Our manipulation lab needs its own test robot: a fixed humanoid torso with two arms of seven axes, a three-fingered hand on each, and a head with two cameras. It stands at a bench and handles jars, tins and hand tools while we try out two-handed tasks. Our own workshop will build it, two a year. Contact is the whole point. You should be able to push an arm aside by hand, and there should be no slack when a joint reverses.

Each hand has to carry 1.6 kg. I want at least 800 mm from shoulder to tool plate, 2 m/s at the plate with the arm stretched, and shoulders 1.0 to 1.3 m above the floor. A fingertip should press with 10 N, and the fingers must keep their grip if the power goes. Both cameras must be able to aim at something 250 mm in front of them, and the head must turn 120° each way to follow the hands.

The room is clean, dry and heated. The frame gets a floor patch of 2.0 by 1.2 m with M12 anchors, and our hoist limits the whole robot to 180 kg. The rack next to it supplies 48 V, and I'd like the average draw at about 500 W. We own other grippers, so the tool plate must be ISO 9409-1-50-4-M6, and our lenses are C mount. Aim for 120,000 euros each, workshop hours included.

---

**What the arm has to hold**

The worst static case is an arm stretched out level. I set 910 mm from shoulder to tool plate: 550 to the elbow, 300 to the wrist, 60 to the plate. The palm lies 91 mm further out, so the payload alone asks 1.6 × 9.81 × 1.0 = 16 Nm at the shoulder. Upper arm, forearm, wrist and hand are estimated at 6.2 kg with their centre 0.69 m out, which adds 42 Nm. The shoulder must therefore hold about 58 Nm. The same sum at the elbow gives about 19 Nm.

For speed, 150°/s gives 0.91 × 2.62 = 2.4 m/s at the plate. Both J1 axes lifting at a rated 64 Nm then take 2 × 64 × 2.62 = 335 W. At 250°/s they would take 560 W, more than the whole average budget, so 150°/s it is.

**Two arms that meet in front**

Each arm's base is a drum lying on its side, and the two drums form the chest. They could point straight sideways. With the shoulders 516 mm out and the required 800 mm reach, the hands would then meet only 610 mm in front of the point where the drum axes cross. Splayed 45° forward, they meet 1,080 mm in front. The shoulders end up 730 mm apart and 1,170 mm above the floor.

**Ropes, with the motors kept at the shoulder**

A geared motor in each joint is the obvious layout. It puts teeth between motor and contact, and weight far out. The 1.15 kg elbow motor alone, placed at the elbow, would add 1.15 × 9.81 × 0.55 = 6.2 Nm to a shoulder with 6 Nm to spare. Torque-sensing joint units would also strain the price. So J1 to J4 run on pretensioned stainless ropes with plain servo motors, and the elbow motor sits in the shoulder.

| Axis | Ratio | Motor gives | Rated | Needed |
|---|---|---|---|---|
| J1 | 35.4 | 1.9 × 35.4 = 67 Nm | 64 | 58 |
| J2 | 28 | 2 × 1.27 × 28 = 71 Nm | 68 | 58 |
| J4 | 22 | 1 × 22 = 22 Nm | 21 | 19 |

J2 and J3 share two motors through a rope differential. One such motor alone would give 36 Nm on J2, which is too little. Together they carry J2, and J3 gets 40 Nm rated.

The motor pinions are only 13 rope diameters across, which is hard on the ropes. A 24 mm pinion would be kinder, but it cuts the J2 ratio to 18.7 and the torque to 47 Nm. I keep 16 mm, use supple 7x49 rope, and treat the fast ropes as wearing parts. A snapped one drops the arm, so a rig test must set when to change them. The slow ropes are doubled: at J1's 75 Nm peak they pull 75 / 0.068 = 1.1 kN against 4.2 kN breaking load. If the amplifier lets J1's motor reach its full 4.5 Nm, the fast rope pulls 4.5 / 0.008 = 0.56 of its 0.93 kN, so the current limit needs a backup in hardware.

J1 turns on two 70 × 90 mm ball bearings 90 mm apart. With the arm stretched along the drum, the outer one takes about 1.2 kN.

**A wrist inside 90 mm**

Two 32 mm gear motors in the forearm drive J5 and J6 through a second rope differential, at 63.3:1 overall. They give 2 × 1.3 × 2.43 = 6.3 Nm, rated 4.5; the estimated need is 4.3. J7 is a flat 100:1 gear motor behind the tool plate. Gearheads cost some feel and add some play at the wrist, but ungeared motors of this size could not hold the hand.

**Fingers that stay shut**

Each finger has one motor and two worms, one for the base joint and one for the tip through a 1 mm tendon. The worm's lead angle is atan(0.6 / 7) = 4.9°, which holds if the friction coefficient is above 0.0857 × cos 20° = 0.08. Pressing with 10 N asks at most 0.70 Nm at the base wheel and 0.56 Nm at the tip wheel. At 90:1 and 67.5:1, and about 42% efficiency, that is 38 mNm from a motor with 20 rated and 58 peak. The motor squeezes briefly and the worms then hold. A threaded clutch lets the tip close on when the inner link is blocked.

**A head that can squint**

The cameras hang 230 mm apart. To meet on an object at 250 mm, each turns in by atan(115 / 250) = 25°. Fixed parallel cameras would need a view about 50° wide to see it at all, so each has its own servo with ±45°. Pan reaches ±160°.

**Standing still without ballast**

Both arms stretched forward load the column with about 470 Nm. A 120 mm square tube with a 4 mm wall bends 0.35 mm at the top, braces ignored. The 80 × 60 × 3 section used for the floor beams would bend about 2 mm. The frame is bolted down through eight M12 holes, so it needs no ballast.

**Making two a year**

Nothing here pays for casting or injection tools. The frame is sawn S235 tube and bar with laser-cut plate, welded and painted. Structural plates are 6061, milled mainly from one side so that their bearing seats share a setting; dowels and spigots keep seats in separate plates in line. The arms' pulleys are turned from 7075, mostly hard anodised against rope wear. The rope pinions of J1 to J4 are 42CrMo4, small pins and shafts stainless. Shoulder covers are sintered PA12. Only the rubber fingertips need a mould, a small one. Can the workshop hob, harden and anodise, or must that go out?

Motors, servos, bearings, load cells, cameras and connectors are bought. One motor type serves all four shoulder drives.

**Leads**

One 37-pole socket feeds each arm's base. Three 8 mm leads pass through a 30 mm hole on the J1 axis to the shoulder. The elbow motor's lead lies in a loose coil that winds as J2 turns. Wrist, hand and fingertip leads run outside in a loom, with slack at the joints.

**Building and servicing it**

The frame is welded and anchored first. Bases, shoulders, upper arms, wrists and hands are built and roped on the bench, then each arm is bolted to the chest and gets its covers and hand. The drum halves and shoulder covers lift off to reach the ropes. Hollow screws or split pinions retension them. The wrist unplugs behind a hatch in the forearm.

**Check against the brief**

- 1.6 kg in each hand: held level by estimate, with only about a tenth to spare at J1 and J4 and a twentieth at the wrist, so the arm must be weighed; missed in some poses. In about 1% of all poses J2 and J3 together ask up to 1.49 Nm of a motor rated 1.27, so the arm may pass through but not stay. With the forearm sloping at 45° and the hand level and square to it, J5 and J6 together ask 4.3 × 1.41 = 6.1 Nm of the 4.5 that they share, so that pose too can only be held briefly. These sums put the load's centre at the palm. A jar centred 50 mm beyond it asks about 4.3 + 0.8 = 5.1 Nm of the wrist, above its rated 4.5, so with the hand level it can only be held briefly. J2 and J3 need motors rated above 1.49 Nm, J5 and J6 a drive rated above 5.1 × 1.41 = 7.2 Nm, because a brake in the hand (see below) will move the load further out; the added weight reopens the shoulder and elbow sums. Three fingertips at 10 N hold 1.6 kg only with friction above 15.7 / 30 = 0.52, to be tested on jars and tins.
- Reach: met, 910 mm against 800.
- Speed: met on paper, 2.4 m/s stretched against 2.
- Shoulder height: met, 1,170 mm, between 1,000 and 1,300.
- Pushing by hand: to be tested. J1 to J4 should move easily; J7 will hardly yield, nor will the wrist once it has strain wave gears. Will a stiff wrist do for the lab?
- No slack: to be tested for J1 to J4 and J7, missed for J5, J6 and the fingers, because tight ropes do not take up the play in their gears. The wrist's new drive needs strain wave gears; whether strong enough ones fit the forearm, which two 32 mm motors already fill, must still be shown. Can the lab accept play in the fingers?
- Fingertip 10 N: met by calculation, for short presses. Grip without power: to be tested for the worms, missed for the axis that spreads the fingers, which has no worm to hold it. Its motor needs a power-off brake, which will lengthen the hand, as there is no room behind the motor.
- Camera aim and pan: met, 45° against 25°, and 160° against 120°.
- Floor patch: met, 1,740 × 1,046 mm of 2,000 × 1,200.
- Mass: met by estimate, 154 kg of 180, which leaves 26 kg for brakes and stronger drives.
- 48 V: met. The arms run on it directly; hands, head, cameras and load cells need 24, 12 and 5 V, which converters in the rack make from its 48 V. They come with the robot, and the 24 V one gives 20 A, for peaks of 2 × 4 + 10 = 18 A. 500 W average: to be tested; peaks reach 40 A per arm. Can the rack give 80 A for both, and about 10 A more for the converters?
- C mount, M12 anchors: met.
- ISO tool plate: met. The pilot is 6.5 mm deep, and the three screw heads inside it are sunk below its floor; in a 4 mm pilot they would end only 1 mm below the face and stop a gripper with a solid boss. The 6 mm dowel sits in the hand's adapter and comes off with it, because one fixed in the plate would stand 6 mm out of the face, and each gripper would need a hole for it.
- 120,000 euros: not costed. Quotes, first for the six load cells, and workshop hours must be added up before release. Plain servo motors, stock sections and the absence of large tooling serve it.

Some weak spots remain. The arms have no brakes and sink when power goes. They can pin someone, so J1 to J6 need power-off motor brakes with a hand release, and room and wiring for them, as all 37 poles of an arm's socket are taken. At 2.4 m/s they can also injure someone in reach, so a risk assessment must set a lower speed for hands-on work. There are no seals, which suits only a clean room. Every axis must find its zero at the end of its travel at power-up, which sweeps the arms across the bench and can make a hand drop its load; absolute encoders must replace this. The wrist differential ropes have a factor of only about 1.9 if a wrist motor reaches its full peak. They must be thickened to suit the new drive, and the pulley steps that carry them widened, as a break drops the hand. The finger worm wheels touch at a point as hobbed, so each must be lapped in with its worm, a bench step still to be proved.

The model below still lacks all this; brakes, absolute encoders, ropes, stronger drives and the play in the fingers must be settled before its release.

design.py (build123d, millimetres) builds the pieces and their assembly, and ends with product, the parts list, where each made piece names the folder of its shop programs. Part 1 of 5:

FILE: design.py
"""Two cable-driven arms of seven axes, two three-fingered hands and a stereo head on a steel column."""

import math
from collections import defaultdict, namedtuple
from functools import cache

from build123d import *


# ---------------------------------------------------------------- Axes
HEIGHT = 1170  # floor to the shoulders
SPLAY = 45  # each base drum, from straight ahead
SHOULDER_OUT = 516  # from where the drums' axes cross to the shoulder centre
UPPER_ARM, ELBOW_OFFSET, FOREARM, TOOL_FACE = 550, 45, 300, 60
ARM_POSE = {"right": (98, 64, -30, 75, -79, 60, 2), "left": (10, 92, -4, 14, 0, 0, 30)}
ARM_RANGES = ((-150, 150), (-113, 113), (-157, 157), (-50, 180), (-273, 71), (-90, 90), (-172, 172))
HAND_POSE = {"right": (3, 10), "left": (0, 70)}  # spread, fingers
SPREAD_RANGE, FINGER_RANGE = (0, 180), (0, 140)
PAN_POSE, TILT_POSE, EYE_POSE = -2, 32, 13
PAN_RANGE, TILT_RANGE, VERGENCE_RANGE = (-160, 160), (-90, 90), (-45, 45)

# ---------------------------------------------------------------- Fits and standard parts
PRESS, SLIP, LEAD_IN = 0.02, 0.04, 0.5
DOWEL_FIT, BOND = 0.015, 0.03  # undersize reamers for dowels; play for retaining compound
HARD_DOWELS = {(3, 12): 0.7, (6, 20): 4.4}  # the sizes that stop J5 and J6 are hardened; grams each
SPIGOT_L, SEAT_LEAD = 2, 0.3  # of the posts and stays that locate one bearing plate on another
PITCH = {2: 0.4, 2.5: 0.45, 3: 0.5, 4: 0.7, 5: 0.8, 6: 1, 8: 1.25, 10: 1.5}
CLEARANCE = {2: 2.4, 2.5: 2.9, 3: 3.4, 4: 4.5, 5: 5.5, 6: 6.6, 8: 9, 10: 11}
COUNTERBORE = {2: 4.4, 2.5: 5.2, 3: 6.5, 4: 8, 5: 10, 6: 11}
CAP_HEAD = {2: 3.8, 2.5: 4.5, 3: 5.5, 4: 7, 5: 8.5, 6: 10, 10: 16}
BUTTON_HEAD = {3: 5.7, 4: 7.6}
HEX_KEY = {2: 1.5, 2.5: 2, 3: 2.5, 4: 3, 5: 4, 6: 5, 8: 6, 10: 8}
SUNK_HEAD = 2.24  # ISO 10642, times the thread
DRILL_POINT = 118
BEARINGS = {"MR63": (3, 6, 2.5), "F3-8M": (3, 8, 3.5), "F4-9M": (4, 9, 4), "686": (6, 13, 5), "688": (8, 16, 5), "6800": (10, 19, 5), "6901": (12, 24, 6), "6805": (25, 37, 7),
            "6806": (30, 42, 7), "6808": (40, 52, 7), "6810": (50, 65, 7), "6812": (60, 78, 10), "6814": (70, 90, 10), "6820": (100, 125, 13)}
Nut = namedtuple("Nut", "thread pitch outside width")
SPINDLE_NUT, TRUNNION_NUT, WRIST_NUT, NUT_RELIEF, NUT_PAD = Nut(40, 1.5, 50, 7), Nut(60, 1.5, 72, 8), Nut(10, 0.75, 20, 8), 1.5, 1  # lock nuts
X, Y, Z = Vector(1, 0, 0), Vector(0, 1, 0), Vector(0, 0, 1)

# ---------------------------------------------------------------- Floor frame and chest
BEAM_W, BEAM_H, BEAM_WALL, BEAM_CORNER = 80, 60, 3, 6
PAD_T, PAD_SIZE, FOOT_L, FOOT_W = 10, 280, 140, 100
ANCHOR_HOLE, ANCHOR_EDGE = 13.5, 20  # M12 floor anchors
RUNNER_X, RUNNER_FRONT, RUNNER_BACK = 250, -620, 420
CROSS_BEAM_L, CROSS_BEAM_Y, REAR_BEAM_Y, LEG_D = 1520, 100, 300, 30
RUNNER_TOP = PAD_T + BEAM_W
BEAM_TOP = RUNNER_TOP + BEAM_H
COLUMN, COLUMN_WALL, COLUMN_CORNER, COLUMN_Y, COLUMN_FOOT = 120, 4, 8, 200, 240
BRACE_D, BRACE_WALL = 25, 2
BRACE_TOP, BRACE_END = Vector(35, COLUMN_Y - COLUMN / 2, 390), Vector(RUNNER_X, -300, RUNNER_TOP)
CHEST_OUT, CHEST_H, CHEST_T, GUSSET_T = 160, 276, 10, 6
CHEST_W = 2 * (CHEST_OUT - CHEST_T)
CHEST_TOP = HEIGHT + CHEST_H / 2
CHEST_PORT = 70
ARM_BOLTS = (230, 250)  # four M10
PROW_SCREWS, PROW_PITCH, PROW_Y = 6, 32, 143  # a row of M5 down each arm's front edge
SOCKET_D, SOCKET_FLANGE, SOCKET_SCREWS = 45, 50.8, 39.7  # MIL-DTL-5015 shell 28
SOCKET_PORT = 46  # passes the key for the hub's screws
TRUNK_AT, TRUNK_PORT, CLIP_AT, CLIP_L, CLIP_W, CLIP_T = (30, 10), 50, (120, 50), 19, 15, 1.5
EARTH_AT, LUG_T, LUG_L, TUBE_PLUG_T = Vector(0, 110), 2, 24, 3
BOX_SIZE, BOX_SCREWS, BOX_Y = (90, 60, 70), 100, 100

# ---------------------------------------------------------------- Cable drives, by pitch diameter
FINE_ROPE, FAST_ROPE, SLOW_ROPE, DIFF_ROPE, ROPE_PLAY, SLOT_PLAY = 1, 1.2, 1.6, 2.4, 0.03, 0.2
BREAKS_AT = {"7x19": {FINE_ROPE: 0.71, FAST_ROPE: 1.2, SLOW_ROPE: 2.1, DIFF_ROPE: 4.1}, "7x49": {FINE_ROPE: 0.65, FAST_ROPE: 0.93}}  # kN
GROOVE_LEAD, GROOVE_FLOOR, GROOVE_DEPTH = {FINE_ROPE: 1.1, FAST_ROPE: 1.25}, {FINE_ROPE: 0.4, FAST_ROPE: 0.5}, 0.25  # a rope lies on the floor and on both flanks, which stand at 90 degrees
BALL = {FINE_ROPE: 2, FAST_ROPE: 2.6, SLOW_ROPE: 3.4, DIFF_ROPE: 4.5}  # pockets for the balls that are swaged on their ends
Adjuster = namedtuple("Adjuster", "m sunk notch cutter thread proud bore ball head key")
LARGE_ADJUSTER = Adjuster(m=6, sunk=7, notch=8, cutter=6, thread=13, proud=3, bore=3.3, ball=BALL[DIFF_ROPE], head=8.5, key=5)
SMALL_ADJUSTER = Adjuster(m=3, sunk=3, notch=4, cutter=3, thread=5.5, proud=1.5, bore=1.2, ball=BALL[FINE_ROPE], head=4.5, key=2)
PINION, IDLER_BIG, IDLER_SMALL, SHOULDER_DRUM = 16, 96, 30, 140  # 28 to 1
BASE_BIG, BASE_SMALL, BASE_PULLEY = 100, 24, 136  # 35.4 to 1
ELBOW_PINION, ELBOW_BIG, ELBOW_SMALL, ELBOW_PULLEY = 13, 58.5, 18, 88  # 22 to 1
CAPSTAN, WRIST_DRUM, WRIST_GEARHEAD = 15, 36.5, 26  # 63.3 to 1; the turns on capstan and drum pass each other with 0.5 to spare
CAPSTAN_STARTS, CAPSTAN_LANE_TURNS = 2, 6  # twin ropes pull each way, side by side in a groove of two starts
MOTOR_SIZE, MOTOR_L, MOTOR_SCREWS, MOTOR_PILOT, MOTOR_SHAFT, MOTOR_SHAFT_L = 60, 96, 47.14, 38.1, 10, 27  # pilot and screws of NEMA 23
BASE_MOTOR_D, BASE_MOTOR_L, MOTOR_SOCKET = 90, 75, (22, 16, 12)
ELBOW_MOTOR_D, ELBOW_MOTOR_L, ELBOW_MOTOR_SCREWS, ELBOW_MOTOR_PILOT, ELBOW_SHAFT, ELBOW_SHAFT_L = 50, 112, 39, 30, 8, 22
Split = namedtuple("Split", "pitch rope shaft bore_l shank flats middle barrel at stub bolt collar collar_flats bearing")
LARGE_SPLIT = Split(PINION, FAST_ROPE, MOTOR_SHAFT, bore_l=23, shank=20, flats=17, middle=59, barrel=25, at=77, stub=10, bolt=(5, 20), collar=19, collar_flats=16, bearing="6901")
ELBOW_SPLIT = Split(ELBOW_PINION, FINE_ROPE, ELBOW_SHAFT, bore_l=18, shank=16, flats=13, middle=33, barrel=13, at=39.5, stub=8, bolt=(4, 16), collar=16, collar_flats=13, bearing="6800")
STUB_L, COLLAR_L, FLATS_L, GRUB_Z = 3, 3, 6, 7
IDLER_STACK, SLOW_TRACK, FAST_TRACK, IDLER_GAP = 80, (1, 30), (31, 73), 2  # from the plate; the wide step takes the 32 turns of the pinion side by side
SLOW_MIDDLE, FAST_MIDDLE, ADJUSTER_LANES = sum(SLOW_TRACK) / 2, sum(FAST_TRACK) / 2, (6, 25)
BRIDGE_R, BRIDGE_T, BRIDGE_POST_D, POST_SPIGOT = 16, 7.5, 12, 9

# ---------------------------------------------------------------- Arm base, along J1 from the shoulder centre
MOUNT = CHEST_OUT - SHOULDER_OUT
BASE_PLATE_T, BASE_PLATE_W, PLATE_T = 15, 316, 12
DRUM_D, DRUM_T, RING_D, RING_SPIGOT, PLATFORM_D = 270, 1.2, 273, 4, 266
DECK_D = DRUM_D - 2 * DRUM_T - 0.2
PLATFORM_TOP = -144
PLATFORM_UNDER = PLATFORM_TOP - PLATE_T
RING_UNDER = PLATFORM_UNDER - 2 - PLATE_T
DECK_TOP = RING_UNDER - IDLER_STACK
DECK_UNDER = DECK_TOP - PLATE_T
DRUM_L, DRUM_ARC = RING_UNDER + RING_SPIGOT - MOUNT - BASE_PLATE_T - 0.5, 179.8
PILLAR_D, PILLAR_CIRCLE, PILLAR_L = 16, 240, DECK_UNDER - MOUNT - BASE_PLATE_T
STAY_SPIGOT, RING_SUNK = 10, 6.2
BASE_MOTOR_AT, BASE_IDLER_AT, PILLAR_ANGLES = (86, -22), (82.2, 21), (52, 128, 232, 308)  # radius and angle
BASE_HUB_SCREWS, BASE_HUB_PILOT, BASE_WAIST, BASE_BORE, LEAD_BORE = 40, 3, 60, 51, 30
STOP_RADIUS, STOP_PIN, STOP_OVERRUN = 62, 10, 2
BUFFER_X, BUFFER_D, BUFFER_H = 108, 30, 40

# ---------------------------------------------------------------- Shoulder, along J2 from the shoulder centre
SIDE_IN, SIDE_T, SIDE_R = 60, 15, 82
SIDE_OUT = SIDE_IN + SIDE_T
SIDE_SCREWS, SIDE_DOWELS = (-74, 0, 74), (-42, 42)
SHOULDER_MOTOR_AT, SHOULDER_IDLER_AT, SIDE_PORT_AT, BRIDGE_POSTS = (40, 110), (-16, 88), (-66, 52), ((50, 70), (-55, 128))
COVER_WALL, COVER_SKIRT, COVER_SCREWS = 2.5, 12, (30, 120)
COVER_HALF, COVER_END, COVER_CORNER, COVER_EDGE = 85, 143.5, 4, 8
COVER_TIERS = (((SIDE_OUT, COVER_HALF, COVER_END, COVER_CORNER), (92, 84.5, COVER_END, 6)),  # height, half width, end, corner
               ((92, 82, COVER_END, 6), (112, 80, COVER_END, 8)),
               ((112, 77, COVER_END, 8), (166, 67, 142, 16)))
GUARD_FLOOR, GUARD_TOP, GUARD_HALF, GUARD_END, GUARD_GAP = 107, 157, 73, 62, 2
FENCE_R, FENCE_Y, FENCE_HALF, GUARD_LEG_AT, GUARD_LEG_D, GUARD_FOOT = 52, 56.5, 63, (70, 39), 10, 5
DIFF_STEPS = ((33, 55.5), (37, 62), (41, 69), (45, 75.5))  # radius on the output and on the input: 1 to 1.68
DIFF_GAP = 0.3
BARREL_D, BARREL_HALF, BARREL_SLOT, BARREL_FLAT, TRUNNION_BORE = 104, 31, 12, 39, 52
BARREL_BORE, BARREL_WINDOW, SUPPORT_D, SUPPORT_T, SUPPORT_PRESS = 47, 40, 50, 7, 0.05
INPUT_SEATS, TRUNNION_END, ELBOW_MOTOR_FACE = (37.5, 78), 97, 38
HUB_END, HUB_SCREWS = INPUT_SEATS[1] + BEARINGS["6812"][2], 89
SPINDLE_SEATS, SPINDLE_SCREWS, SPINDLE_PILOT, SPINDLE_FLANGE = (57, 117), 52, 36, 6
SPINDLE_PAIR = 2 * BEARINGS["6808"][2]  # each seat holds a matched pair
SPINDLE_NUT_AT = SPINDLE_SEATS[1] + SPINDLE_PAIR
SPINDLE_D, SPINDLE_NECK, LUG_HALF, LUG_ROOT, LUG_BORE, LUG_GAP = 65, 43, 6, 8.5, 58, 0.5  # J3's stop

# ---------------------------------------------------------------- Upper arm and elbow, along J3 from the shoulder centre
TUBE_D, TUBE_WALL, TUBE_STOCK, TUBE_START, TUBE_END, TUBE_LAP, GLUE_GAP = 83, 1.5, 2, 116, 460, 24, 0.1
TUBE_SPIGOT = TUBE_D - 2 * TUBE_WALL - GLUE_GAP
COLLAR_D, COLLAR_W = 98, 10
BLOCK_X, BLOCK_Y, BLOCK_H, BLOCK_BORE = 42, 32, 33, 60
BLOCK_SCREWS = [(x, z) for x in (-36, 36) for z in (7, 25)]
BLOCK_DOWELS, BLOCK_DOWEL, BLOCK_DOWEL_PROUD = [(x, 16) for x, _ in BLOCK_SCREWS[::2]], (4, 12), 4.5
ELBOW_PLATE_T, ELBOW_PLATE_R = 8, 27
ELBOW_IDLER_Z, ELBOW_IDLER_L, ELBOW_IDLER_STEP, ELBOW_IDLER_COLLAR = 508, 29, 10, (24, 7)
ELBOW_WIDTH, ELBOW_LANES = 2 * (BLOCK_Y + ELBOW_PLATE_T), (1.1, 5, 19)  # the ropes on the pinion and on the idler's two steps, off the middle
LINK_HALF, LINK_HUB, LINK_KNEE, ELBOW_PULLEY_W, ELBOW_PULLEY_SCREWS = 15, 22, (-40, 44), 15, 30
ELBOW_STOP_R, ELBOW_STOP_ANGLE, ELBOW_STOP_PIN, ELBOW_TRACK_DEPTH, ELBOW_OVERRUN = 19.5, 50, (6, 16), 4, 0.3

# ---------------------------------------------------------------- Forearm, from the elbow
FOREARM_D, CUFF_START, CUFF_END, CUFF_LAP, CUFF_FLOOR = 90, 70, 100, 16, 6
FOREARM_BORE = FOREARM_D - 2 * TUBE_WALL
CUFF_SCREWS, WRIST_SOCKET_Y, WRIST_SOCKET_D = (44, 16), 26, 16
HATCH_L, HATCH_ARC, HATCH_T, HATCH_PORT, HATCH_PORT_Z = 48, 120, 1, 26, 31
CUFF_RADIALS, HEAD_RADIALS = (45, 135, 225, 315), (30, 150, 260)  # uneven, so the wrist goes in one way only

# ---------------------------------------------------------------- Wrist, from the wrist centre
HEAD_TOP, HEAD_RING, HEAD_END = -34, 12, -80
BULKHEAD_T, WRIST_MOTOR_SUNK, WINDOW_W, WINDOW_TOP, LOW_WINDOW_TOP, WEB_T, WEB_BORE = 13, 5, 50, -49, -57, 7, 38
FOREARM_TUBE_L = FOREARM + HEAD_TOP - HEAD_RING - CUFF_END
HEAD_SCREW_Z, BULKHEAD_SCREWS = -52, 79
WRIST_STEPS, WRIST_GAP = (20, 23, 26.5, 29.5), 0.1  # 1 to 1
WRIST_MOTOR_D, WRIST_MOTOR_L, WRIST_MOTOR_Y, WRIST_MOTOR_SCREWS, WRIST_MOTOR_PILOT = 32, 95, 27.25, 26, 20
WRIST_SHAFT, WRIST_SHAFT_L, WRIST_ROPES_Z = 8, 24, (-72, -56.5)
OUTER_DRUM_END, INNER_DRUM_END, WRIST_DRUM_W, INNER_SHAFT, NEST_SEAT = -64, -79.5, 15, 23, -34
DRUM_GRUB_Z, KEYHOLE_EDGE, KEYHOLE_ANGLE, WRIST_ADJUSTERS_AT = 5.5, 1.8, 135, ((2.8, 270), (5.4, 180))  # from a drum's ends, and round it
POST_END, POST_HEAD, POST_BORE, POST_PORT_Z, AXLE_D, AXLE_SEAT = -104.5, 20, 5, -11.5, 12, 26.9
YAW_STOP_R, YAW_STOP_ANGLE, YAW_RECESS, STOP_COLLAR_D, STOP_COLLAR_T, STOP_TOOTH = 21, 200, (47, 6), 18, 5.5, (21.5, 0.6)
NOD_STOP_R, NOD_STOP_PIN, NOD_TRACK_DEPTH, ROLL_STOP_R, ROLL_STOP_ANGLE, ROLL_STOP_Z = 14.5, 6, 4.3, 34.3, 53, 56
CHEEK_IN, CHEEK_T, CHEEK_R, CHEEK_HOLE, PITCH_PULLEY_SCREWS = 36, 5, 22, 8, 29
ROLL_UNDER, ROLL_TOP, ROLL_HALF, ROLL_SEAT, ROLL_SCREWS, CHEEK_SCREWS = 41, 52.5, 26, 43.5, 40, 28
ROLL_MOTOR_BACK, ROLL_FLANGE_SCREWS = 12, 14
TOOL_D, TOOL_T, TOOL_SCREWS, TOOL_PILOT, TOOL_DOWEL, TOOL_DOWEL_ANGLE = 63, 7, 50, 31.5, 6, 225  # ISO 9409-1-50-4-M6

# ---------------------------------------------------------------- Hand, from the tool face
HAND_D, HAND_BORE, ADAPTER_T, ADAPTER_H, ADAPTER_FLOOR = 90, 84, 5, 13, 8
SHELL_CEILING, SHELL_TOP, SHELL_RIM_D, SHELL_RADIALS = 37, 50, 100, (30, 150, 255)  # uneven, so the hand goes on one way only
HAND_SOCKET_Z, HAND_SOCKET_ANGLE = 20, 60
SPREAD_X, SPREAD_MODULE, SPREAD_TEETH, SPREAD_PINION_TEETH, SPREAD_FLOOR, SPREAD_FACE = 25, 0.5, 60, 20, 44.5, 4
SPREAD_PINION_X = SPREAD_MODULE * SPREAD_PINION_TEETH / 2
SPREAD_MOTOR_D, SPREAD_MOTOR_L, SPREAD_MOTOR_SCREWS, SPREAD_GEARHEAD = 20, 35, 15, 20
BOARD_D, BOARD_T, BOARD_Z, BOARD_SCREWS, BOARD_PORT, BOARD_LEAD_HOLE = 80, 1.6, 27.4, 70, 22, 5
BOARD_ANGLES = (90, 210, 330)
SOCKET_ROOM = (16, 20)  # wide, and deep from the shell's outside: no tall part of the board stands behind the socket
PALM_POST_Y, PALM_POST_D, PALM_SCREW_X, PALM_T, PALM_R, THUMB_PORT = -20, 8, 14, 7, 25, (8, -15)
KNUCKLE_Z, KNUCKLE_H, KNUCKLE_HALF, KNUCKLE_END, KNUCKLE_GAP = 50.5, 33, 12, 58, 0.5
PALM_UNDER = KNUCKLE_Z + KNUCKLE_H + KNUCKLE_GAP
FINGER_X, FINGER_Z, INNER_LINK, OUTER_LINK, TIP_BEND, FINGER_PIN = 50, 32.5, 70, 56, 42, 4
KNUCKLE_SCREWS = [(x, y) for x in (3, 20) for y in (-8.6, 8.6)]
LINK_R, LINK_OUT, LINK_IN, FORK_IN, CHANNEL_DEPTH = 9, 9.8, 7.7, 4, 15.7
FINGER_MOTOR_D, FINGER_MOTOR_L, FINGER_MOTOR_FACE, FINGER_GEARHEAD, LEAD_SLOT = 16, 37.5, 29.5, 4.4, (4, 7.2)
SPUR_MODULE, MOTOR_TEETH, CLUTCH_TEETH, TIP_TEETH, SPUR_FACE, SPUR_X = 0.3, 16, 40, 30, 3, 31
WORM_MODULE, WHEEL_TEETH, WORM_PITCH_D, WORM_Y, WORM_HALF, WHEEL_FACE = 0.6, 36, 7, 5.7, 6.8, 5
WORM_PRESSURE, WHEEL_PLAY, WHEEL_FORK_ROOT, TENDON_LANE = 20, 0.1, 14.5, 2
WHEEL_FORK = WORM_Y + WHEEL_FACE / 2 + WHEEL_PLAY
WORM_LEAD = math.pi * WORM_MODULE
WORM_HELIX = math.degrees(math.atan(WORM_MODULE / WORM_PITCH_D))
WORM_Z = FINGER_Z - (WORM_MODULE * WHEEL_TEETH + WORM_PITCH_D) / 2
WORM_SEAT, WORM_CAP_T, WORM_CAP_SCREWS, WHEEL_D = 35.5, 5.5, (14, 9), WORM_MODULE * (WHEEL_TEETH + 2)
CLUTCH_PITCH, CLUTCH_TRAVEL = 0.25, 1.3  # four turns of the clutch gear close the tip on a blocked link
CLUTCH_SPRING, SPRING_FITTED = (8, 3.2, 0.4), 0.45  # a disc spring, 0.6 high when free, that presses with 186 N
TENDON, TENDON_PULLEY, TURNBUCKLE, WHEEL_PIN, WHEEL_PIN_X, TIP_BUSH, BACKLASH = FINE_ROPE, 12, (3, 20), 2.5, 7, 6, 0.04
CELL_D, CELL_L, CELL_X, CELL_SCREWS, TIP_D, TIP_CORE_D, TIP_CORE_L = 17, 14.5, 17, 10, 19, 13, 14

# ---------------------------------------------------------------- Head
PAN_Y = -168
HEAD_PLATE = (196, 200, 8)
HEAD_PLATE_Y, HEAD_PLATE_SCREWS = 6, [(x, y) for x in (-68, 68) for y in (50, 88)]
PEDESTAL, PEDESTAL_WALL, PEDESTAL_CORNER, PEDESTAL_H, LID_T = 100, 8, 3, 166, 10
PEDESTAL_PORT_Z = 45
SERVO_D, SERVO_SCREWS, SERVO_FLANGE, SERVO_FLANGE_SCREWS = 48, 40, 26, 18
SERVO_LEAD_AT, SERVO_LEAD_ROOT, SERVO_LEAD_SLOT, PAN_SERVO_TURN = 8, 4, 8, 45  # its lead leaves the can's side, near the back
NECK, NECK_H, NECK_GAP, NECK_FOOT, NECK_SCREWS = 62, 36, 1, 6, (54, 44)
TILT_HALF, TILT_R, TILT_Z, TILT_FLOOR, TILT_SCREW_Z = 23, 28, 49, 7, 20
EAR_T, EAR_R, EAR_SCREWS = 6, 20, 26
BAR_L, BAR_D, BAR_UNDER, BAR_TOP, BAR_FLOOR, BAR_CHAMFER, BAR_SHEET, BAR_CAP = 290, 68, 45, 103, 6, 26, 1.5, 8
MICROPHONES = ((-12, 62), (10, 84))
EYE_X, EYE_SERVO_D, EYE_SERVO_L, EYE_SERVO_SCREWS, EYE_FLANGE, EYE_FLANGE_SCREWS = 115, 32, 40, 26, 18, 11
CAMERA, CAMERA_FRONT, CAMERA_BACK, CAMERA_SCREW_Y, LENS_D, LENS_L = 42, -20, 58, 44, 46, 68
PAN_STOP_R, TILT_STOP_R, EYE_STOP_R, HEAD_STOP_PIN, EYE_STOP_PIN, HEAD_TRACK_DEPTH = 27, 15, 14.5, 4, 3, 3

# ---------------------------------------------------------------- Leads
ARM_TRUNK, LOOM, TRUNK, HAND_LEAD, MOTOR_LEAD, LEAD, SENSOR_LOOM, THIN_LEAD, FINE_LEAD, RUBBER = 18, 16, 10, 8, 8, 6, 5, 3, 2.3, "black rubber"
SOCKET_L, PLUG_L, BUSH_D, BUSH_L, LINER_D, LINER_BORE = 58, 28, 8, 7, 3.1, 2.5
ROLL_PLUG, ROLL_PLUG_ANGLE, ROLL_PLUG_Z, ROLL_COIL_R = (7, 12, 20), 245, -178, 8.5
TIES, TIE_W, TIE_T, TIE_ANGLE = (250, 420), 5, 1.2, {"right": 200, "left": 90}
SHOULDER_LOOP = {"right": ((-200, -90, 830), (-450, -330, 830), (-460, -520, 1040)), "left": ((170, -60, 850), (260, -90, 720), (340, -150, 850), (385, -215, 1010))}
ELBOW_LOOP = {"right": ((-85, 5, 490), (-60, 75, 560), (-5, 95, 600)), "left": ((0, 75, 470), (-15, 125, 510), (-12, 100, 560))}  # along the upper arm
CELL_LEADS = ((225, 180, 135, 90), (315, 0, 35), (95,))  # round the hand, long enough for any spread
HAND_LOOP = {"right": ((-225, -905, 1215), (-155, -975, 1060), (-10, -1050, 925), (125, -1075, 990)), "left": ((420, -160, 620), (380, -80, 440), (300, -170, 300), (255, -275, 230))}


# ---------------------------------------------------------------- Sketch and hole helpers
def polar(radius, angle, z=0):
    return Vector(radius * math.cos(math.radians(angle)), radius * math.sin(math.radians(angle)), z)


def circle_of(count, d, z=0, start=0):
    return [polar(d / 2, start + 360 * k / count, z) for k in range(count)]


def corners_of(width, depth, z=0, about=(0, 0)):
    return [Vector(about[0] + i * width / 2, about[1] + j * depth / 2, z) for i in (-1, 1) for j in (-1, 1)]


def level(points, z):
    return [Vector(*list(p)[:2], z) for p in points]


SHARP = "only deburred"


def broken(steps, edge=LEAD_IN):
    """The outline (diameter, z) of a turned piece, as (radius, z) with its square outside corners chamfered, but for those that are marked SHARP."""
    points = [Vector(d / 2, z) for d, z, *_ in steps]
    sense = math.copysign(1, sum(a.cross(b).Z for a, b in zip(points, points[1:] + points[:1])))
    out = []
    for step, before, here, after in zip(steps, points[-1:] + points, points, points[1:] + points[:1]):
        a, b = before - here, after - here
        size = math.floor(10 * min(edge, a.length / 4, b.length / 4) + 1e-6) / 10
        square = abs(a.dot(b)) < 1e-6 and b.cross(a).Z * sense > 0 and here.X > 0 and SHARP not in step
        out += [here + a.normalized() * size, here + b.normalized() * size] if square and size else [here]
    return [(round(p.X, 4), round(p.Y, 4)) for p in out]


def section(steps, edge=LEAD_IN):
    """The half section of a turned piece, to revolve about z."""
    return Face(Wire.make_polygon([(r, 0, z) for r, z in broken(steps, edge)]))


def outline(corners, plane=Plane.XY):
    """A flat outline through corners (x, y) or (x, y, radius)."""
    face = Face(Wire.make_polygon([c[:2] for c in corners]))
    for x, y, radius in [c for c in corners if len(c) == 3]:
        face = face.fillet_2d(radius, [min(face.vertices(), key=lambda v: math.hypot(v.X - x, v.Y - y))])
    return plane * (face if face.normal_at().Z > 0 else -face)


def tangent(point, centre, radius, side):
    """Where a line from the point touches the circle."""
    away = Vector(point) - Vector(centre)
    touch = Vector(centre) + polar(radius, math.degrees(math.atan2(away.Y, away.X) + side * math.acos(radius / away.length)))
    return touch.X, touch.Y


def cut(spots, way, steps):
    """Takes a turned shape (diameter, depth) out of the piece at each spot, going in along way."""
    tool = Solid.revolve(section(steps, 0), 360, Axis.Z)
    add([Plane(spot, z_dir=way) * tool for spot in spots], mode=Mode.SUBTRACT)


def point_of(d):
    return d / 2 / math.tan(math.radians(DRILL_POINT / 2))


def drilled(spots, way, d, depth):
    cut(spots, way, [(0, 0), (d, 0), (d, depth), (0, depth + point_of(d))])


def through(spots, way, d, depth):
    cut(spots, way, [(0, 0), (d, 0), (d, depth), (0, depth)])


def tapped(spots, way, m, depth):
    """A blind thread, drilled three pitches deeper."""
    core, end = m - PITCH[m], depth + 3 * PITCH[m]
    cut(spots, way, [(0, 0), (m, 0), (m, depth), (core, depth), (core, end), (0, end + point_of(core))])


def counterbored(spots, way, m, depth, sunk):
    cut(spots, way, [(0, 0), (COUNTERBORE[m], 0), (COUNTERBORE[m], sunk), (CLEARANCE[m], sunk), (CLEARANCE[m], depth), (0, depth)])


def countersunk(spots, way, m, depth):
    cut(spots, way, [(0, 0), (SUNK_HEAD * m, 0), (CLEARANCE[m], (SUNK_HEAD * m - CLEARANCE[m]) / 2), (CLEARANCE[m], depth), (0, depth)])


def seat(spots, way, d, depth, lead=LEAD_IN):
    """A bored or reamed seat with its lead-in."""
    cut(spots, way, [(0, 0), (d + 2 * lead, 0), (d, lead), (d, depth), (0, depth)])


def spigot_seats(spots, way, d):
    seat(spots, way, d, SPIGOT_L + 0.2, SEAT_LEAD)


def radials(angles, d, z):
    """Spots round a cylinder, each with its way in."""
    return [([polar(d / 2, a, z)], polar(-1, a)) for a in angles]


def teeth(module, count, angle=20):
    """An involute wheel with a tooth on +x."""
    pitch, pressure = module * count / 2, math.radians(angle)
    base, root, tip = pitch * math.cos(pressure), pitch - 1.25 * module, pitch + module
    involute = lambda r: math.tan(a := math.acos(min(base / r, 1))) - a
    half = lambda r: math.degrees((math.pi * module / 2 - BACKLASH) / 2 / pitch + involute(pitch) - involute(r))
    edges = []
    for k in range(count):
        rising, falling, following = ([polar(r, 360 * n / count + side * half(r)) for r in (root, pitch, tip)] for n, side in ((k, -1), (k, 1), (k + 1, -1)))
        edges += [Edge.make_three_point_arc(*rising), Edge.make_line(rising[2], falling[2]), Edge.make_three_point_arc(*falling[::-1]), Edge.make_line(falling[0], following[0])]
    return Face(Wire(edges))


def seat_of(size, bonded=False):
    """The bore and depth that take a bearing's outer ring: pressed (N7), or a slip fit in retaining compound."""
    _, outside, width = BEARINGS[size]
    return outside + BOND if bonded else outside - PRESS / 2, width


def abutment(size, ring):
    """The diameter of a shoulder that touches only a bearing's inner (0) or outer (1) ring."""
    bore, outside, _ = BEARINGS[size]
    return round(2 * (bore + (outside - bore) * (0.28, 0.76)[ring])) / 2


def track(radius, middle, reach, pin, overrun=STOP_OVERRUN):
    """The arc that a stop pin runs in; its ends lie just past the joint's range."""
    sweep = reach + overrun
    with BuildSketch() as sketch:
        SlotArc(Edge.make_three_point_arc(*(polar(radius, middle + turn) for turn in (-sweep, 0, sweep))), 1.2 * pin)
    return sketch.face()


# ---------------------------------------------------------------- Floor frame and chest
def beam(length):
    with BuildPart() as part:
        with BuildSketch():
            RectangleRounded(BEAM_W, BEAM_H, BEAM_CORNER)
            RectangleRounded(BEAM_W - 2 * BEAM_WALL, BEAM_H - 2 * BEAM_WALL, BEAM_CORNER - BEAM_WALL, mode=Mode.SUBTRACT)
        extrude(amount=length)
    return part.part


def make_runner():
    return beam(RUNNER_BACK - RUNNER_FRONT)


def make_cross_beam():
    return beam(CROSS_BEAM_L)


def make_rear_beam():
    return beam(2 * RUNNER_X + BEAM_H)


def make_leg():
    with BuildPart() as part:
        with BuildSketch():
            Circle(LEG_D / 2)
        extrude(amount=RUNNER_TOP - PAD_T)
    return part.part


def make_runner_foot():
    with BuildPart() as part:
        with BuildSketch():
            RectangleRounded(FOOT_L, FOOT_W, 8)
            with GridLocations(FOOT_L - 2 * ANCHOR_EDGE, 0, 2, 1):
                Circle(ANCHOR_HOLE / 2, mode=Mode.SUBTRACT)
        extrude(amount=PAD_T)
    return part.part


def make_floor_pad():
    with BuildPart() as part:
        with BuildSketch():
            RectangleRounded(PAD_SIZE, PAD_SIZE, 8)
        extrude(amount=PAD_T)
    return part.part


def make_column_foot():
    with BuildPart() as part:
        with BuildSketch():
            RectangleRounded(COLUMN_FOOT, COLUMN_FOOT, 8)
            Circle(COLUMN / 4, mode=Mode.SUBTRACT)  # vents the column
        extrude(amount=PAD_T)
    return part.part


def make_column():
    with BuildPart() as part:
        with BuildSketch():
            RectangleRounded(COLUMN, COLUMN, COLUMN_CORNER)
            RectangleRounded(COLUMN - 2 * COLUMN_WALL, COLUMN - 2 * COLUMN_WALL, COLUMN_CORNER - COLUMN_WALL, mode=Mode.SUBTRACT)
        extrude(amount=CHEST_TOP - GUSSET_T - BEAM_TOP - PAD_T)
    return part.part


def brace_plane(side):
    top, end = (Vector(side * p.X, p.Y, p.Z) for p in (BRACE_TOP, BRACE_END))
    return Plane(top, x_dir=(end - top).cross(Z), z_dir=end - top)


def brace_cuts(side):
    """The faces of column and runner, as the brace sees them."""
    plane = brace_plane(side)
    return [Vector(n.dot(plane.x_dir), n.dot(plane.y_dir), n.dot(plane.z_dir)) for n in (-Y, Z)]


def brace(side):
    length = (BRACE_END - BRACE_TOP).length
    with BuildPart() as part:
        with BuildSketch(Plane.XY.offset(-2 * BRACE_D)):
            Circle(BRACE_D / 2)
            Circle(BRACE_D / 2 - BRACE_WALL, mode=Mode.SUBTRACT)
        extrude(amount=length + 4 * BRACE_D)
        for z, normal in zip((0, length), brace_cuts(side)):
            split(bisect_by=Plane((0, 0, z), z_dir=normal))
    return part.part


def make_left_brace():
    return brace(1)


def make_right_brace():
    return brace(-1)


PROW_SPOTS = [Vector((k - (PROW_SCREWS - 1) / 2) * PROW_PITCH, PROW_Y) for k in range(PROW_SCREWS)]


def make_chest_plate():
    with BuildPart() as part:
        with BuildSketch():
            Rectangle(CHEST_H, CHEST_W)
            Circle(CHEST_PORT / 2, mode=Mode.SUBTRACT)
        extrude(amount=CHEST_T)
        through(corners_of(*ARM_BOLTS), Z, 10, CHEST_T)  # tapped M10
        through(PROW_SPOTS, Z, 5, CHEST_T)  # tapped M5
    return part.part


def gusset_outline():
    prow, back = (CHEST_OUT - CHEST_T) * math.sqrt(2), COLUMN_Y + COLUMN / 2 + 16
    return outline([(0, -prow), (prow, 0), (COLUMN / 2 + 16, back, 10), (-COLUMN / 2 - 16, back, 10), (-prow, 0)])


TOP_GUSSET_SCREWS = [Vector(x, y + PAN_Y) for x, y in HEAD_PLATE_SCREWS]
BOX_SPOTS = [Vector(side * BOX_SCREWS / 2, BOX_Y) for side in (-1, 1)]
TRUNK_SPOTS, CLIP_SPOTS = ([Vector(side * x, y) for side in (-1, 1)] for x, y in (TRUNK_AT, CLIP_AT))


def make_top_gusset():
    with BuildPart() as part:
        extrude(gusset_outline(), GUSSET_T)
        through(TOP_GUSSET_SCREWS, Z, 6, GUSSET_T)  # tapped M6
        through(BOX_SPOTS, Z, 4, GUSSET_T)  # tapped M4
    return part.part


def make_bottom_gusset():
    with BuildPart() as part:
        extrude(gusset_outline(), GUSSET_T)
        with BuildSketch():
            with Locations((0, COLUMN_Y)):
                RectangleRounded(COLUMN + 0.2, COLUMN + 0.2, COLUMN_CORNER)
            with Locations(*TRUNK_SPOTS):
                Circle(TRUNK_PORT / 2)  # passes an arm's plug
        extrude(amount=GUSSET_T, mode=Mode.SUBTRACT)
        through(CLIP_SPOTS, Z, 6, GUSSET_T)  # tapped M6
        through([EARTH_AT], Z, 6, GUSSET_T)  # tapped M6, and bare of paint for the earth lug
    return part.part


# ---------------------------------------------------------------- Pinion and reducer, shared by the large axes
def slot_of(d, z, angle, rope, wall=0):
    """A keyhole's slot: how far its floor lies from the axis, its height, angle and width, and the diameter that it is cut in."""
    return d / 2 - round(0.8 * BALL[rope], 1), z, angle, rope + SLOT_PLAY, d


def slotted(slots):
    """Flat-floored cuts across a turned piece."""
    add([Rot(0, 0, angle) * Pos(floor, -d / 2, z - width / 2) * Solid.make_box(d, d, width) for floor, z, angle, width, d in slots], mode=Mode.SUBTRACT)


def anchors(keyholes):
    """A rope's ball drops into the pocket, and pulls square on its wall through a slot that only the rope passes; in a thin wall the pocket goes through."""
    slotted([slot_of(*keyhole) for keyhole in keyholes])
    for d, z, angle, rope, *wall in keyholes:
        (through if wall else drilled)([polar(d / 2, angle, z)], polar(-1, angle), BALL[rope], wall[0] if wall else round(0.9 * BALL[rope], 1))


def adjuster_seat(d, z, angle, hand, size):
    """The end of an adjuster's notch: x points out of the rim, and z along the chord toward the screw's head."""
    return Plane(polar(d / 2 - size.sunk, angle, z), x_dir=polar(1, angle), z_dir=polar(hand, angle + 90))


def adjuster_notches(d, z, angle, hand, size):
    """The floors of the notches for the screw's head and for the rope; the bridge between them is as long as the screw's thread."""
    at, half, corner = adjuster_seat(d, z, angle, hand, size), size.notch / 2, size.cutter / 2 + 0.1
    floor = Plane(at.origin - at.x_dir * half, x_dir=at.z_dir, z_dir=at.x_dir)
    return [outline([(start, -half, corner), (end, -half), (end, half), (start, half, corner)], floor) for start, end in ((0, d / 2), (-size.thread, -d / 2))]


def adjusters(seats):
    """The rope leaves the rim along a chord, and its ball sits on a hollow screw; backing the screw out tightens both ropes of the pair."""
    for *where, size in seats:
        at = adjuster_seat(*where, size)
        extrude(adjuster_notches(*where, size), size.sunk + size.notch, dir=at.x_dir, mode=Mode.SUBTRACT)
        through([at.origin + at.z_dir * size.cutter / 2], -at.z_dir, size.m, size.thread + size.cutter)  # tapped


def crest_of(pitch, rope):
    """A grooved barrel's diameter; the groove's floor is that of a plain one."""
    return pitch - rope + 2 * GROOVE_DEPTH


def rope_groove(pitch, rope, low, high, starts=1):
    """The turns of a left-hand groove along a barrel from low to high; it is on +x half a groove's width before the barrel starts."""
    lead, root, over = GROOVE_LEAD[rope], (pitch - rope) / 2, GROOVE_DEPTH + 0.05
    with BuildPart() as turn:
        with BuildLine():
            Helix(starts * lead, starts * lead, root, lefthand=True)
        with BuildSketch(Plane.XZ):
            Polygon(*[(root + rise, side * (GROOVE_FLOOR[rope] / 2 + rise)) for rise, side in ((0, -1), (over, -1), (over, 1), (0, 1))], align=None)
        sweep(is_frenet=True)
    return [Pos(0, 0, low + (k - 0.5) * lead) * turn.part for k in range(1 - starts, math.ceil((high - low) / lead) + 1)]


def pinion_groove(s):
    """It runs from the relief that holds the keyhole to the sleeve."""
    return s.pitch, s.rope, s.middle - s.barrel + BALL[s.rope] + 1, s.at


def relief_of(s):
    return s.pitch - s.rope - 0.2


def pinion_steps(s):
    start, land, crest, stub = s.middle - s.barrel, pinion_groove(s)[2], crest_of(s.pitch, s.rope), s.stub - SLIP
    return [(0, s.bore_l), (s.shaft + BOND, s.bore_l), (s.shaft + BOND, 0), (s.shank, 0), (s.shank, start), (relief_of(s), start), (relief_of(s), land), (crest, land), (crest, s.at), (stub, s.at),
            (stub, s.at + STUB_L), (0, s.at + STUB_L)]


def sleeve_end(s):
    return s.middle + s.barrel + COLLAR_L + BEARINGS[s.bearing][2]


def sleeve_steps(s):
    (journal, _, width), m, end = BEARINGS[s.bearing], s.bolt[0], sleeve_end(s)
    barrel, collar, shoulder, head, socket = s.pitch - s.rope, s.middle + s.barrel, end - width, CAP_HEAD[m] + 0.5, s.at + STUB_L + 0.5
    return [(s.stub, s.at), (barrel, s.at), (barrel, collar), (s.collar, collar), (s.collar, shoulder - 0.5), (abutment(s.bearing, 0), shoulder - 0.5), (abutment(s.bearing, 0), shoulder), (journal, shoulder),
            (journal, end), (head, end), (head, end - m), (CLEARANCE[m], end - m), (CLEARANCE[m], socket), (s.stub, socket)]


def pinion_cuts(s):
    """Spanner flats, and the keyhole."""
    start = s.middle - s.barrel
    return [(s.flats / 2, start - 1 - FLATS_L / 2, angle, FLATS_L, s.shank) for angle in (90, 270)], [(relief_of(s), start + BALL[s.rope] / 2 + 0.5, 180, s.rope)]


def sleeve_cuts(s):
    end = s.middle + s.barrel
    return [(s.collar_flats / 2, end + COLLAR_L / 2 - 0.25, angle, COLLAR_L + 1, s.collar) for angle in (90, 270)], [(s.pitch - s.rope, end - BALL[s.rope] / 2 - 0.5, 180, s.rope)]


def split_pinion(s):
    """One rope is anchored here and the other on the short sleeve; each winds into the groove that the other leaves. Two spanners turn the halves to tension both, and the draw bolt clamps them there."""
    flats, keyholes = pinion_cuts(s)
    with BuildPart() as part:
        revolve(section(pinion_steps(s), 0.3), Axis.Z)
        add(rope_groove(*pinion_groove(s)), mode=Mode.SUBTRACT)
        tapped([(0, 0, s.at + STUB_L)], -Z, s.bolt[0], 2.6 * s.bolt[0])
        through([(s.shank / 2, 0, GRUB_Z)], -X, 4, s.shank / 2 - 1)  # M4 set screw onto the motor shaft's flat
        slotted(flats)
        anchors(keyholes)
    return part.part


def pinion_sleeve(s):
    flats, keyholes = sleeve_cuts(s)
    with BuildPart() as part:
        revolve(section(sleeve_steps(s), 0.3), Axis.Z)
        slotted(flats)
        anchors(keyholes)
    return part.part


def make_pinion():
    return split_pinion(LARGE_SPLIT)


def make_pinion_sleeve():
    return pinion_sleeve(LARGE_SPLIT)


def make_elbow_pinion():
    return split_pinion(ELBOW_SPLIT)


def make_elbow_sleeve():
    return pinion_sleeve(ELBOW_SPLIT)


def idler_keyholes(small, big):
    """Two for each twin slow rope and one for each fast rope, at the ends of their steps."""
    return ([(small - SLOW_ROPE, z, angle, SLOW_ROPE) for z in (SLOW_TRACK[0] + 2.5, SLOW_TRACK[1] - 1.5) for angle in (90, 270)]
            + [(big - FAST_ROPE, z, 0, FAST_ROPE) for z in (FAST_TRACK[0] + 2.5, FAST_TRACK[1] - 2.5)])


def stepped_idler(small, big):
    """Solid, with a journal at each end, so no rope squeezes a bearing."""
    (journal, _, width), shoulder = BEARINGS["6901"], abutment("6901", 0)
    with BuildPart() as part:
        revolve(section([(0, -width), (journal, -width), (journal, 0), (shoulder, 0), (shoulder, SLOW_TRACK[0]), (small - SLOW_ROPE, SLOW_TRACK[0]), (small - SLOW_ROPE, FAST_TRACK[0]), (big - FAST_ROPE, FAST_TRACK[0]),
                         (big - FAST_ROPE, FAST_TRACK[1]), (shoulder, FAST_TRACK[1]), (shoulder, IDLER_STACK), (journal, IDLER_STACK), (journal, IDLER_STACK + width), (0, IDLER_STACK + width)]), Axis.Z)
        through(circle_of(6, 0.6 * big, FAST_TRACK[0], 30), Z, big / 4, FAST_TRACK[1] - FAST_TRACK[0])
        anchors(idler_keyholes(small, big))
    return part.part


def make_idler():
    return stepped_idler(IDLER_SMALL, IDLER_BIG)


def make_base_idler():
    return stepped_idler(BASE_SMALL, BASE_BIG)


ELBOW_STEP_AT = ELBOW_IDLER_L - ELBOW_IDLER_STEP
ELBOW_IDLER_KEYHOLES = [(ELBOW_SMALL - FAST_ROPE, ELBOW_STEP_AT - 1.8, angle, FAST_ROPE) for angle in (0, 180)] + [(ELBOW_BIG - FINE_ROPE, ELBOW_STEP_AT + 2, 0, FINE_ROPE)]

def make_elbow_idler():
    (collar, neck), (outside, width), lip = ELBOW_IDLER_COLLAR, seat_of("688"), abutment("688", 1)
    recess = [(outside, 0), (outside, width), (lip, width), (lip, width + 0.5), (CLEARANCE[8], width + 0.5)]
    with BuildPart() as part:
        revolve(section([(collar, 0), (collar, neck), (ELBOW_SMALL - FAST_ROPE, neck), (ELBOW_SMALL - FAST_ROPE, ELBOW_STEP_AT), (ELBOW_BIG - FINE_ROPE, ELBOW_STEP_AT), (ELBOW_BIG - FINE_ROPE, ELBOW_IDLER_L),
                         *[(d, ELBOW_IDLER_L - z) for d, z in recess], *recess[::-1]], 0.3), Axis.Z)
        through(circle_of(6, 39, ELBOW_IDLER_L, 30), -Z, 12, ELBOW_IDLER_STEP)
        anchors(ELBOW_IDLER_KEYHOLES)
    return part.part


def journal_seats(spots, way, thickness):
    """For the bearings of a pinion or an idler, which slide in and are set in retaining compound."""
    through(spots, way, abutment("6901", 1), thickness)
    seat(spots, way, *seat_of("6901", True), 0.3)


def make_pinion_bridge():  # stands on two posts, and holds pinion and idler against the ropes' pull
    with BuildPart() as part:
        with BuildSketch():
            with Locations((Vector(SHOULDER_MOTOR_AT) + Vector(SHOULDER_IDLER_AT)) / 2):
                SlotCenterPoint((0, 0), (Vector(SHOULDER_MOTOR_AT) - Vector(SHOULDER_IDLER_AT)) / 2, 2 * BRIDGE_R)
            for post, hub in zip(BRIDGE_POSTS, (SHOULDER_MOTOR_AT, SHOULDER_IDLER_AT)):
                sides = [[towards(hub, post, 0) * Pos(p) for p in strand(2 * BRIDGE_R, BRIDGE_POST_D + 3, math.dist(hub, post), side)[::side]] for side in (1, -1)]
                add(outline([tuple(p.position)[:2] for side in sides for p in side]))
            with Locations(*BRIDGE_POSTS):
                Circle((BRIDGE_POST_D + 3) / 2)
        extrude(amount=BRIDGE_T)
        fillet([edge for edge in part.edges().filter_by(Axis.Z) if edge.is_interior], 8)
        journal_seats([SHOULDER_MOTOR_AT, SHOULDER_IDLER_AT], Z, BRIDGE_T)
        countersunk(level(BRIDGE_POSTS, BRIDGE_T), -Z, 5, BRIDGE_T)
        spigot_seats(BRIDGE_POSTS, Z, POST_SPIGOT)
    return part.part


def post_steps(d, spigot, bore=0):
    """A spigot at each end sits in a seat that is bored with the plate's bearing seats, so these stay in line."""
    end = [(bore, SPIGOT_L), (spigot - SLIP, SPIGOT_L), (spigot - SLIP, 0), (d, 0)]
    return [(size, -z) for size, z in end] + [(size, IDLER_STACK + z) for size, z in end[::-1]]


def make_bridge_post():
    with BuildPart() as part:
        revolve(section(post_steps(BRIDGE_POST_D, POST_SPIGOT), 0.3), Axis.Z)
        tapped([(0, 0, -SPIGOT_L)], Z, 6, 16)
        tapped([(0, 0, IDLER_STACK + SPIGOT_L)], -Z, 5, 13)
    return part.part


def spacer(size, length=IDLER_GAP):
    """Stands between inner rings, so that a nut clamps them solid and not through the balls. Its length is faced to suit, to take the play out of the bearings."""
    bore, outside = BEARINGS[size][0] + 0.1, abutment(size, 0)
    with BuildPart() as part:
        revolve(section([(bore, 0), (outside, 0), (outside, length), (bore, length)], 0.1), Axis.Z)
    return part.part


def make_elbow_spacer():
    return spacer("688")


def reducer_mounts(motor, idler, top, turn=0):
    """The motor's pilot and screws, and the idler's bearing seat, in a plate from z = 0 to top."""
    seat([motor], Z, MOTOR_PILOT, top)
    counterbored([Vector(motor) + p for p in circle_of(4, MOTOR_SCREWS * math.sqrt(2), top, 45 + turn)], -Z, 4, top, top - 7)
    journal_seats(level([idler], top), -Z, top)


def drum_adjusters(pitch, plate, angle):
    """One for each of the two slow ropes, which wind opposite ways."""
    return [(pitch - SLOW_ROPE, plate + z, angle, hand, LARGE_ADJUSTER) for z, hand in zip(ADJUSTER_LANES, (1, -1))]


# ---------------------------------------------------------------- Arm base
PILLARS = [polar(PILLAR_CIRCLE / 2, angle) for angle in PILLAR_ANGLES]
DRUM_RADIALS, DRUM_SCREW_Z = (14, 166, 194, 346), PILLAR_L + PLATE_T / 2


def make_base_plate():
    with BuildPart() as part:
        with BuildSketch():
            RectangleRounded(CHEST_H, BASE_PLATE_W, 6)
            Circle(SOCKET_PORT / 2, mode=Mode.SUBTRACT)
        extrude(amount=BASE_PLATE_T)
        tapped(corners_of(SOCKET_SCREWS, SOCKET_SCREWS), Z, 3, 8)
        through(corners_of(*ARM_BOLTS), Z, CLEARANCE[10], BASE_PLATE_T)
        through(PROW_SPOTS, Z, CLEARANCE[5], BASE_PLATE_T)
        counterbored(PILLARS, Z, 6, BASE_PLATE_T, 7)
    return part.part


PILLAR_STEPS = [(0, 0), (PILLAR_D, 0), (PILLAR_D, PILLAR_L), (0, PILLAR_L)]
STAY_STEPS = post_steps(PILLAR_D, STAY_SPIGOT, CLEARANCE[6])


def make_pillar():
    with BuildPart() as part:
        revolve(section(PILLAR_STEPS), Axis.Z)
        tapped([(0, 0, 0)], Z, 6, 16)
        tapped([(0, 0, PILLAR_L)], -Z, 6, 16)
    return part.part


def make_stay():
    with BuildPart() as part:
        revolve(section(STAY_STEPS, 0.3), Axis.Z)
    return part.part


def make_motor_deck():
    with BuildPart() as part:
        with BuildSketch():
            Circle(DECK_D / 2)
            Circle(abutment("6814", 1) / 2, mode=Mode.SUBTRACT)
            with PolarLocations(90, 3, 90, 270):
                Circle(30, mode=Mode.SUBTRACT)
        extrude(amount=PLATE_T)
        seat([(0, 0, PLATE_T)], -Z, *seat_of("6814"))
        reducer_mounts(polar(*BASE_MOTOR_AT), polar(*BASE_IDLER_AT), PLATE_T, BASE_MOTOR_AT[1])
        through(PILLARS, Z, CLEARANCE[6], PLATE_T)
        spigot_seats(level(PILLARS, PLATE_T), -Z, STAY_SPIGOT)
        for spots, way in radials(DRUM_RADIALS, DECK_D, PLATE_T / 2):
            tapped(spots, way, 3, 7)
    return part.part


def make_base_ring():
    with BuildPart() as part:
        revolve(section([(abutment("6814", 1), 0), (DECK_D, 0), (DECK_D, RING_SPIGOT), (RING_D, RING_SPIGOT), (RING_D, PLATE_T), (abutment("6814", 1), PLATE_T)], 0), Axis.Z)
        seat([(0, 0, 0)], Z, *seat_of("6814"))
        journal_seats([polar(*BASE_MOTOR_AT), polar(*BASE_IDLER_AT)], Z, PLATE_T)
        counterbored(level(PILLARS, PLATE_T), -Z, 6, PLATE_T, RING_SUNK)
        spigot_seats(PILLARS, Z, STAY_SPIGOT)
        extrude(Pos(0, 0, PLATE_T) * track(STOP_RADIUS, 0, ARM_RANGES[0][1], STOP_PIN), 6, dir=-Z, mode=Mode.SUBTRACT)
    return part.part


def make_drum_shell():  # two make the drum, and lift off to reach the ropes
    with BuildPart() as part:
        with BuildSketch(Plane.XZ.rotated((0, 0, 90 - DRUM_ARC / 2))):
            with Locations((DRUM_D / 2 - DRUM_T, 0)):
                Rectangle(DRUM_T, DRUM_L, align=Align.MIN)
        revolve(axis=Axis.Z, revolution_arc=DRUM_ARC)
        for spots, way in radials(DRUM_RADIALS[:2], DRUM_D, DRUM_SCREW_Z):
            through(spots, way, CLEARANCE[3], 2 * DRUM_T)
    return part.part


BASE_HUB_TOP = PLATFORM_UNDER + BASE_HUB_PILOT - DECK_TOP
BASE_PULLEY_STEPS = [(BASE_BORE, -10), (70, -10), (70, 0), (abutment("6814", 0), 0), (abutment("6814", 0), SLOW_TRACK[0]), (BASE_PULLEY - SLOW_ROPE, SLOW_TRACK[0]), (BASE_PULLEY - SLOW_ROPE, SLOW_TRACK[1]),
                     (BASE_WAIST, SLOW_TRACK[1]), (BASE_WAIST, FAST_TRACK[1] + 1), (abutment("6814", 0), FAST_TRACK[1] + 1), (abutment("6814", 0), IDLER_STACK), (70, IDLER_STACK), (70, BASE_HUB_TOP),
                     (LEAD_BORE, BASE_HUB_TOP), (LEAD_BORE, BASE_HUB_TOP - 12), (BASE_BORE, BASE_HUB_TOP - 12)]
BASE_ADJUSTERS = drum_adjusters(BASE_PULLEY, 0, 0)


def make_base_pulley():
    with BuildPart() as part:
        revolve(section(BASE_PULLEY_STEPS), Axis.Z)
        through(circle_of(6, BASE_HUB_SCREWS, BASE_HUB_TOP), -Z, CLEARANCE[6], 12)
        through(circle_of(8, 96, SLOW_TRACK[0], 22.5), Z, 18, SLOW_TRACK[1] - SLOW_TRACK[0])
        adjusters(BASE_ADJUSTERS)
    return part.part


SIDE_FEET = [Vector(x, side * (SIDE_IN + SIDE_T / 2)) for side in (-1, 1) for x in SIDE_SCREWS]
SIDE_PINS = [Vector(x, side * (SIDE_IN + SIDE_T / 2)) for side in (-1, 1) for x in SIDE_DOWELS]
BUFFERS = circle_of(2, 2 * BUFFER_X)


def make_platform():
    with BuildPart() as part:
        with BuildSketch():
            Circle(PLATFORM_D / 2)
            Circle(LEAD_BORE / 2, mode=Mode.SUBTRACT)
        extrude(amount=PLATE_T)
        seat([(0, 0, 0)], Z, BEARINGS["6814"][0] + SLIP, BASE_HUB_PILOT)
        through(circle_of(6, BASE_HUB_SCREWS), Z, 6, PLATE_T)  # tapped M6
        through(BUFFERS, Z, 8, PLATE_T)  # tapped M8
        counterbored(SIDE_FEET, Z, 6, PLATE_T, 6.5)
        through(SIDE_PINS, Z, 5 - DOWEL_FIT, PLATE_T)  # reamed
        through([(STOP_RADIUS, 0, 0)], Z, STOP_PIN - DOWEL_FIT, PLATE_T)  # reamed
        through([polar(*BASE_MOTOR_AT)], Z, 10, PLATE_T)  # a key reaches the pinion's draw bolt through it
    return part.part


# ---------------------------------------------------------------- Shoulder
COVER_SPOTS = [([Vector(side * SIDE_R, y, SIDE_T / 2 + 1) for y in COVER_SCREWS], -side * X) for side in (-1, 1)]
GUARD_LEGS = [Vector(side * GUARD_LEG_AT[0], GUARD_LEG_AT[1]) for side in (-1, 1)]


def shoulder_outline(z, half, end, corner):
    """Round about J2, and square toward the platform."""
    with BuildSketch() as sketch:
        Circle(half)
        add(outline([(-half, 0), (half, 0), *[(x, end, corner) if corner else (x, end) for x in (half, -half)]]))
    return Pos(0, 0, z) * sketch.face()


def make_side_plate():
    with BuildPart() as part:
        extrude(shoulder_outline(0, SIDE_R, -PLATFORM_TOP, 0), SIDE_T)
        through([(0, 0, 0)], Z, abutment("6820", 1), SIDE_T)
        seat([(0, 0, 0)], Z, *seat_of("6820"))
        reducer_mounts(SHOULDER_MOTOR_AT, SHOULDER_IDLER_AT, SIDE_T)
        through([SIDE_PORT_AT], Z, 2 * MOTOR_LEAD, SIDE_T)
        counterbored(BRIDGE_POSTS, Z, 6, SIDE_T, 6.5)
        spigot_seats(level(BRIDGE_POSTS, SIDE_T), -Z, POST_SPIGOT)
        tapped(level(GUARD_LEGS, SIDE_T), -Z, 3, 8)
        tapped([(x, -PLATFORM_TOP, SIDE_T / 2) for x in SIDE_SCREWS], -Y, 6, 13)
        drilled([(x, -PLATFORM_TOP, SIDE_T / 2) for x in SIDE_DOWELS], -Y, 5 + SLIP / 2, 10)  # reamed
        for spots, way in COVER_SPOTS:
            tapped(spots, way, 4, 7)
    return part.part


def make_shoulder_cover():
    def inside(row, lower):
        return row[0] - lower, *(size - COVER_WALL for size in row[1:])

    with BuildPart() as room:
        for low, high in COVER_TIERS:
            loft([shoulder_outline(*inside(low, COVER_WALL * (low[0] > SIDE_OUT))), shoulder_outline(*inside(high, COVER_WALL))])
        fillet(room.faces().sort_by(Axis.Z)[-1].edges(), COVER_EDGE - COVER_WALL)
    with BuildPart() as part:
        for tier in COVER_TIERS:
            loft([shoulder_outline(*row) for row in tier])
        fillet(part.faces().sort_by(Axis.Z)[-1].edges(), COVER_EDGE)
        add(room.part, mode=Mode.SUBTRACT)
        with BuildSketch(Plane.XY.offset(SIDE_OUT)):  # the skirt round the side plate's edge
            add(shoulder_outline(0, COVER_HALF, COVER_END - COVER_CORNER, 0))
            add(shoulder_outline(0, SIDE_R + 0.2, -PLATFORM_TOP, 0), mode=Mode.SUBTRACT)
        extrude(amount=-COVER_SKIRT)
        for spots, way in COVER_SPOTS:
            through([spot + Z * SIDE_IN for spot in spots], -way, CLEARANCE[4], 2 * COVER_WALL)
    return part.part


def fenced_off(margin=0):
    """The side of the shoulder where idler, pinion and fast ropes run."""
    with BuildSketch() as sketch:
        with Locations(SHOULDER_IDLER_AT):
            Circle(FENCE_R + margin)
        with Locations((SHOULDER_IDLER_AT[0], FENCE_Y - margin)):
            Rectangle(2 * SIDE_R, SIDE_R, align=Align.MIN)
    return sketch.face()
